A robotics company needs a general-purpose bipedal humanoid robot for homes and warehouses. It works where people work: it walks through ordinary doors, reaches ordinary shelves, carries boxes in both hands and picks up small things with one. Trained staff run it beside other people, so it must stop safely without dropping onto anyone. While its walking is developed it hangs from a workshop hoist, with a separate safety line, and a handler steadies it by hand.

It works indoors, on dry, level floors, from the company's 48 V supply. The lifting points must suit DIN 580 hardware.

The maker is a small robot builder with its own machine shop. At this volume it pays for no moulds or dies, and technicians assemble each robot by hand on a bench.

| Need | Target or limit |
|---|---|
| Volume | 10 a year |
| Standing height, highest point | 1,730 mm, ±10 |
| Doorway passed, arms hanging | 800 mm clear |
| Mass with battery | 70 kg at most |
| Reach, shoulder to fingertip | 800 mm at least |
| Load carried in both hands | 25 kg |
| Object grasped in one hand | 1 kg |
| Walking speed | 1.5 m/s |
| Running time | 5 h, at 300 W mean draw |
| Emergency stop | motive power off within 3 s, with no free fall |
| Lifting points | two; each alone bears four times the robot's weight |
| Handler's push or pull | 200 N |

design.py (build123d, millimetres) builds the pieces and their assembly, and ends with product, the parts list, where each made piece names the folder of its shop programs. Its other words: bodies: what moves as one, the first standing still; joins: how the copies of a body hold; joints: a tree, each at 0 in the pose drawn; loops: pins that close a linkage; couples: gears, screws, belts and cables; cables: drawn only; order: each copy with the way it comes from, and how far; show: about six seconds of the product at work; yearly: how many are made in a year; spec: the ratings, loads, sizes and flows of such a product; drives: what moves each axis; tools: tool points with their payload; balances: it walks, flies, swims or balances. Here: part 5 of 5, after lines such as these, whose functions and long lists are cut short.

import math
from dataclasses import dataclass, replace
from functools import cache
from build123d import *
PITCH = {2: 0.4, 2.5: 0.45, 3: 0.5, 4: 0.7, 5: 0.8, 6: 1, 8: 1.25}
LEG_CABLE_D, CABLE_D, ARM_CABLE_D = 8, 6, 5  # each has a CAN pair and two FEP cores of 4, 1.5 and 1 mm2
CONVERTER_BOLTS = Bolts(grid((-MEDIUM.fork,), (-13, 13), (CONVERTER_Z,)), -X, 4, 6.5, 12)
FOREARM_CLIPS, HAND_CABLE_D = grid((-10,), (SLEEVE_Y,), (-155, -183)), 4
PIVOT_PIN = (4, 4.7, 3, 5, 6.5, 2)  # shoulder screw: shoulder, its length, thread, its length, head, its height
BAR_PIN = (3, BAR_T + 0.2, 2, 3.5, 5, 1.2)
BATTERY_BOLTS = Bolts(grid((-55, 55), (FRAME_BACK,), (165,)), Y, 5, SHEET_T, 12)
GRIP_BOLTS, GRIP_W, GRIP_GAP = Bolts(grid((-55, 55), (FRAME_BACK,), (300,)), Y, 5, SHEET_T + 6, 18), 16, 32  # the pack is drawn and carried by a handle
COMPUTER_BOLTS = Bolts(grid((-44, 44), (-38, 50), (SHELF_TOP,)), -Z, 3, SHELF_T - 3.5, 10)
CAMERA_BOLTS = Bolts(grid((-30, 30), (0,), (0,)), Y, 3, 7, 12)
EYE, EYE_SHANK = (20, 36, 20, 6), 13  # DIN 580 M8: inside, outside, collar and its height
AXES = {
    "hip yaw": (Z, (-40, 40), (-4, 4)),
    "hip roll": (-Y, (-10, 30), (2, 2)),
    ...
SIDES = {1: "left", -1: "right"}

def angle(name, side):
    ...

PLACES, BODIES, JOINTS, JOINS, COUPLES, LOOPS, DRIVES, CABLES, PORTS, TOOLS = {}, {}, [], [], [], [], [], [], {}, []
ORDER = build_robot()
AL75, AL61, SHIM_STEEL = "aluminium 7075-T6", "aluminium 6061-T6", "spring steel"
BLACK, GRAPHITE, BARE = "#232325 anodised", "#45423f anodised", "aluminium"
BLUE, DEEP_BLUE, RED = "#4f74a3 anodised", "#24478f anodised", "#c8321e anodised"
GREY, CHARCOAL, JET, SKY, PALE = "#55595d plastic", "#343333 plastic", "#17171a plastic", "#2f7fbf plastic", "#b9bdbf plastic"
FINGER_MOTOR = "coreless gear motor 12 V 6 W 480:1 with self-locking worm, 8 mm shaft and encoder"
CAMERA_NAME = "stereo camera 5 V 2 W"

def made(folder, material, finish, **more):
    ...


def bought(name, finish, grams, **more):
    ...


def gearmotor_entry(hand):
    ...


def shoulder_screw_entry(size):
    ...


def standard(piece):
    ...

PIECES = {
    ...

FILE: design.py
    "Drive socket": bought("angled board socket XT30(2+2), 80 V 15 A, 30 A peak, and CAN", JET, 2.5),
    "Drive plug": bought("cable plug XT30(2+2), 80 V 15 A, 30 A peak, and CAN", JET, 2),
    "Leg plug hood": made("leg_plug_hood", "PA12", JET),
    "Arm plug hood": made("arm_plug_hood", "PA12", JET),
    "Motor socket": bought("bottom-entry socket strip, three 2 mm contacts 80 V 60 A and two signal contacts", JET, 2.5),
    "Blue collar": made("collar", AL61, BLUE),
    "Shoulder collar": made("collar", AL61, BLACK),
    "Pelvis cup": made("pelvis_cup", AL75, BLACK),
    "Pelvis plate": made("pelvis_plate", AL75, DEEP_BLUE),
    "Hip plate": made("hip_plate", AL75, BLUE),
    "Roll ring": made("roll_ring", AL75, BLUE),
    "Hip guard": made("hip_guard", AL75, BLUE),
    "Hip carrier": made("hip_carrier", AL75, BLACK),
    "Driven yoke": made("driven_yoke", AL75, BLUE),
    "Idler yoke": made("idler_yoke", AL75, BLUE),
    "Thigh beam": made("thigh_beam", AL75, RED),
    "Shin beam": made("shin_beam", AL75, RED),
    "Ring cheek": made("ring_cheek", AL75, BLACK),
    "Hoop cheek": made("hoop_cheek", AL75, BLACK),
    "Driven shin fork": made("driven_shin_fork", AL75, BLUE),
    "Idler shin fork": made("idler_shin_fork", AL75, BLUE),
    "Driven ankle arm": made("driven_ankle_arm", AL75, BLACK),
    "Idler ankle arm": made("idler_ankle_arm", AL75, BLACK),
    "Foot post": made("foot_post", AL75, BLUE),
    "Shoulder ring": made("shoulder_ring", AL75, BLACK),
    "Arm hanger": made("arm_hanger", AL75, GRAPHITE),
    "Arm block": made("arm_block", AL75, GRAPHITE),
    "Outer arm plate": made("outer_arm_plate", AL75, BLUE),
    "Inner arm plate": made("inner_arm_plate", AL75, BLACK),
    "Elbow ring": made("elbow_ring", AL75, BLACK),
    "Forearm frame": made("forearm_frame", AL75, BLACK),
    "Proximal phalanx": made("proximal_phalanx", AL75, BLACK),
    "Middle phalanx": made("middle_phalanx", AL75, BLACK),
    "Finger tip": made("finger_tip", AL75, BLACK),
    "Thumb tip": made("thumb_tip", AL75, BLACK),
    "Thumb bracket": made("thumb_bracket", AL75, BARE),
    "Foot plate": made("foot_plate", AL75, BLUE),
    "Floor": made("floor", AL75, BLACK),
    "Shelf": made("shelf", AL61, BLACK),
    "Left wrist bracket": made("left_wrist_bracket", AL75, BLACK),
    "Left palm": made("left_palm", AL75, BLACK),
    "Left side plate": made("left_side_plate", AL61, BLACK),
    "Left palm cover": made("left_palm_cover", "PA12", CHARCOAL),
    "Left forearm cover": made("left_forearm_cover", "PA12", CHARCOAL),
    "Left flank": made("left_flank", "PA12", GREY),
    "Left back cover": made("left_back_cover", "PA12", GREY),
    "Left waist cover": made("left_waist_cover", "PA12", SKY),
    "Left hip cover": made("left_hip_cover", "PA12", PALE),
    "Right wrist bracket": made("right_wrist_bracket", AL75, BLACK),
    "Right palm": made("right_palm", AL75, BLACK),
    "Right side plate": made("right_side_plate", AL61, BLACK),
    "Right palm cover": made("right_palm_cover", "PA12", CHARCOAL),
    "Right forearm cover": made("right_forearm_cover", "PA12", CHARCOAL),
    "Right flank": made("right_flank", "PA12", GREY),
    "Right back cover": made("right_back_cover", "PA12", GREY),
    "Right waist cover": made("right_waist_cover", "PA12", SKY),
    "Right hip cover": made("right_hip_cover", "PA12", PALE),
    "Chest cover": made("chest_cover", "PA12", GREY),
    "Cowl": made("cowl", "PA12", GREY),
    "Back skirt": made("back_skirt", "PA12", GREY),
    "Camera mount": made("camera_mount", "PA12", JET),
    "Chest panel": made("chest_panel", "acrylic", "#c4c7c8 plastic"),
    "Roof": made("roof", AL75, BARE),
    "Front plate": made("front_plate", AL61, BARE),
    "Battery door": made("battery_door", AL61, BARE),
    "Battery rail": made("battery_rail", "PA12", JET),
    "Sole": made("sole", "rubber", "black rubber"),
    "Finger pad": made("finger_pad", "rubber", "black rubber"),
    "Long phalanx pad": made("long_phalanx_pad", "rubber", "black rubber"),
    "Short phalanx pad": made("short_phalanx_pad", "rubber", "black rubber"),
    "Palm pad": made("palm_pad", "rubber", "black rubber"),
    "Long coupling bar": made("long_coupling_bar", "stainless steel 304", "stainless steel"),
    "Short coupling bar": made("short_coupling_bar", "stainless steel 304", "stainless steel"),
    "Handle": made("handle", AL61, GRAPHITE),
    "Hand board": made("hand_board", "FR4", "green plastic"),
    "Power board": made("power_board", "FR4", "green plastic"),
    "Light board": made("light_board", "FR4", "green plastic"),
    "Finger motor": gearmotor_entry(1),
    "Mirrored finger motor": gearmotor_entry(-1),
    "Finger motor shaft": bought(FINGER_MOTOR, "steel", 6),
    "Cable clip": bought(f"self-adhesive nylon cable clip for {LEG_CABLE_D} mm", JET, 1),
    "Small cable clip": bought(f"self-adhesive nylon cable clip for {HAND_CABLE_D} mm", JET, 0.8),
    "Hollow dowel": bought("hollow dowel 6 x 4.3 x 10, hardened", "steel", 1.1),
    "Spring pin 3x8": bought("slotted spring pin ISO 8752 3 x 8", "blackened steel", 0.3),
    "Spring pin 4x8": bought("slotted spring pin ISO 8752 4 x 8", "blackened steel", 0.5),
    "Pivot screw": shoulder_screw_entry(PIVOT_PIN),
    "Bar screw": shoulder_screw_entry(BAR_PIN),
    "Hand supply": bought("DC-DC converter 48 V to 12 V 100 W, off under 36 V, with CAN and a 15 A fuse in its looped-through 48 V", JET, 170, threads=CONVERTER_BOLTS.threads()),
    "Battery": bought("lithium-ion battery pack 13S7P 48 V 33 Ah 1550 Wh in its case, with protection, thermistor, switch input and 100 A fuse", "#2b2d31 plastic", 7200, threads=BATTERY_BOLTS.threads() + GRIP_BOLTS.threads()),
    "Battery dock": bought("floating blind-mate battery socket 60 V 100 A", JET, 40),
    "Battery handle": bought("glass-filled nylon bridge handle, 110 mm between its screws", JET, 45),
    "Lifting eye": bought("lifting eye bolt DIN 580 M8, 140 kg", "zinc steel", 50, threads=[{"male": True, "d": 8, "pitch": PITCH[8], "from": [0, 0, 0], "to": [0, 0, -EYE_SHANK]}]),
    "Lifting beam": made("lifting_beam", AL75, BLACK),
    "Power button": bought("latching push-button switch 22 mm, 60 V 1 A, with its clamp nut", "stainless steel", 35),
    "Reset button": bought("momentary push-button switch 22 mm, two NO contacts 24 V 1 A, with its clamp nut", "stainless steel", 35),
    "Panel magnet": bought("neodymium disc magnet 8 x 2", "nickel", 0.8),
    "Panel keeper": bought("self-adhesive steel disc 8 x 1", "zinc steel", 0.4),
    "Charger": bought("battery charger module, 48 V in, 54.6 V 6 A out", "aluminium", 180),
    "Charging socket": bought("keyed charging socket 22 mm, 60 V 10 A, with its clamp nut", JET, 30),
    "Computer": bought("GPU perception computer 12 V 50 W with fan", "aluminium", 870, threads=COMPUTER_BOLTS.threads()),
    "Motion controller": bought("real-time controller 12 V 10 W with four CAN-FD ports, radio stop receiver, microphone and audio amplifier", "aluminium", 220),
    "Contactor": bought("DC contactor 100 A 72 V with mirror contact, coil 12 V 2 W", JET, 190),
    "Brake resistor": bought("aluminium-clad brake resistor 4.7 ohm 50 W with thermal switch, NC, 100 C", "#c9a24a anodised", 36),

    "Loudspeaker": bought("loudspeaker 4 ohm 5 W, 64 mm", JET, 110),
    "Inertial sensor": bought("inertial measurement unit 5 V 0.5 W", "#b3261e plastic", 45),
    "Fan": bought("fan 80 x 25, 12 V 2 W", JET, 85),
    "Upper camera": bought(CAMERA_NAME, "#34363a plastic", 230, threads=CAMERA_BOLTS.threads()),
    "Lower camera": bought(CAMERA_NAME, JET, 230, threads=CAMERA_BOLTS.threads()),
    "Stop button": bought("emergency stop switch 22 mm, two NC contacts 24 V 3 A, with its clamp nut", "#c0281e plastic", 60),
}


def both(**moves):
    return {f"{side} {name.replace('_', ' ')}": value for side in SIDES.values() for name, value in moves.items()}


def to_pose(moves):
    return {name: value - angle(name.partition(" ")[2], 1 if name.startswith("left") else -1) for name, value in moves.items()}


def stride(side, lifted):
    pose = {"hip yaw": 12, "hip roll": 8, "hip pitch": 55, "knee": 85, "ankle pitch": 20, "ankle roll": -10}
    return to_pose({f"{side} {name}": value for name, value in pose.items()}) if lifted else {f"{side} {name}": 0 for name in pose}


# An arm has its whole range once both arms are held out, clear of the chest and of each other.
HELD_OUT = to_pose(both(arm_twist=0, wrist_flexion=0, shoulder_pitch=75, elbow=20))
# The shoulder rolls all its 10 degrees inward only with the arm overhead; lower down the flank leaves 3 to 7 and the hip none
OVERHEAD = HELD_OUT | to_pose(both(shoulder_pitch=150))
for joint in JOINTS:
    if (axis := joint["name"].partition(" ")[2]) in list(AXES)[6:]:
        joint["after"] = {name: value for name, value in (OVERHEAD if axis == "shoulder roll" else HELD_OUT).items() if name != joint["name"]}

OPEN_HANDS = both(index=2, middle=2, ring=2, little=2, thumb=2, thumb_swing=20)
GRIP = both(index=50, middle=50, ring=50, little=50, thumb=35, thumb_swing=60)
SHOW = [
    {"move": stride("left", True) | to_pose(both(arm_twist=5, wrist_flexion=-10, shoulder_roll=25)), "seconds": 1.1},
    {"move": stride("left", False) | to_pose(OPEN_HANDS | both(shoulder_pitch=10, elbow=35, forearm_twist=-30)), "seconds": 1},
    {"move": stride("right", True) | to_pose(both(shoulder_pitch=40, shoulder_roll=8, elbow=45, forearm_twist=0, wrist_deviation=-20)), "seconds": 1},
    {"move": stride("right", False) | to_pose(GRIP | both(arm_twist=-8, wrist_flexion=10)), "seconds": 1},
    {"move": to_pose(both(shoulder_pitch=75, elbow=50, wrist_deviation=-35)), "seconds": 1},
    {"move": to_pose(OPEN_HANDS | both(shoulder_pitch=30, shoulder_roll=25, elbow=85, arm_twist=0, wrist_deviation=0)), "seconds": 1},
]

product = {
    "name": "Humanoid robot, prototype of April 2024",
    "yearly": 10,
    "pieces": PIECES | {piece: standard(piece) for piece in PLACES if piece not in PIECES},
    "bodies": BODIES,
    "joins": JOINS,
    "joints": JOINTS,
    "couples": COUPLES,
    "loops": LOOPS,
    "drives": DRIVES,
    "tools": TOOLS,
    "balances": True,
    # Rails. Battery 48 V, 100 A fuse; the power button switches its output. Through the dock it feeds the power board's two converters
    #   (5 A fuse), and through two contactors in series four limb branches: legs 40 A fuses on 4 mm2, arms 20 A on 1.5 mm2, and from
    #   the hand supply on 15 A. The controller shares 40 A out among a leg's drives; hip pitch and knee together at their rating take 33 A.
    #   12 V 5 A from the first converter: computer, which feeds each camera 5 V by USB.
    #   12 V 5 A from the second: controller, fans, contactor coils. 12 V 8 A from each hand supply: that hand's board.
    #   The charging socket feeds the charger on the battery door, and that the pack's own charging port, 6 A.
    # Each joint's motor (three phase pins, thermistor) plugs into the drive board in its own cover, 40 A peak, which also carries both
    #   encoder chips and draws 17 A rated and 25 A peak at most. One harness for each limb starts in an XT60 and a CAN plug on the power
    #   board, and has a plug for each drive: hip yaw, roll, pitch, knee, ankle pitch, ankle roll; shoulder pitch, roll, arm twist,
    #   hand supply, elbow, forearm twist, wrist deviation, wrist flexion, hand board (CAN only). The joints have no brakes.
    #   A leg's bus ends in 120 ohm inside its last plug, an arm's on the hand board.
    # Each finger motor and its encoder: one six-core lead to a bridge and two inputs of the hand board, 1 A.
    # Controller: four CAN buses, precharge, contactor enable, both stop channels, mirror contacts and bus voltage by the 16-core cable to
    #   the power board; own leads to the inertial sensor, loudspeaker, light board and computer. Fans: two-core leads to the power board.
    # Stop button: each of its two contacts feeds its own relay on the power board, and that one contactor's coil. Pressed, it has the
    #   controller crouch; 2 s later both relays fall, which cuts all drives until the reset button is pressed and the bus is precharged.
    #   Both buttons share one six-core lead. The radio stop opens the contactors through the controller.
    # Brake resistor: two-core lead to the power board's chopper, 12 A from 57 V on, behind a slow 4 A fuse; its thermal switch has a lead
    #   of its own, and trips both stop channels.
    "cables": CABLES,
    "order": ORDER,
    "show": SHOW,
    "spec": {"size": [None, None, 1730], "grams": 70000, "volts": 48, "watts": 300, "run_hours": 5},
}
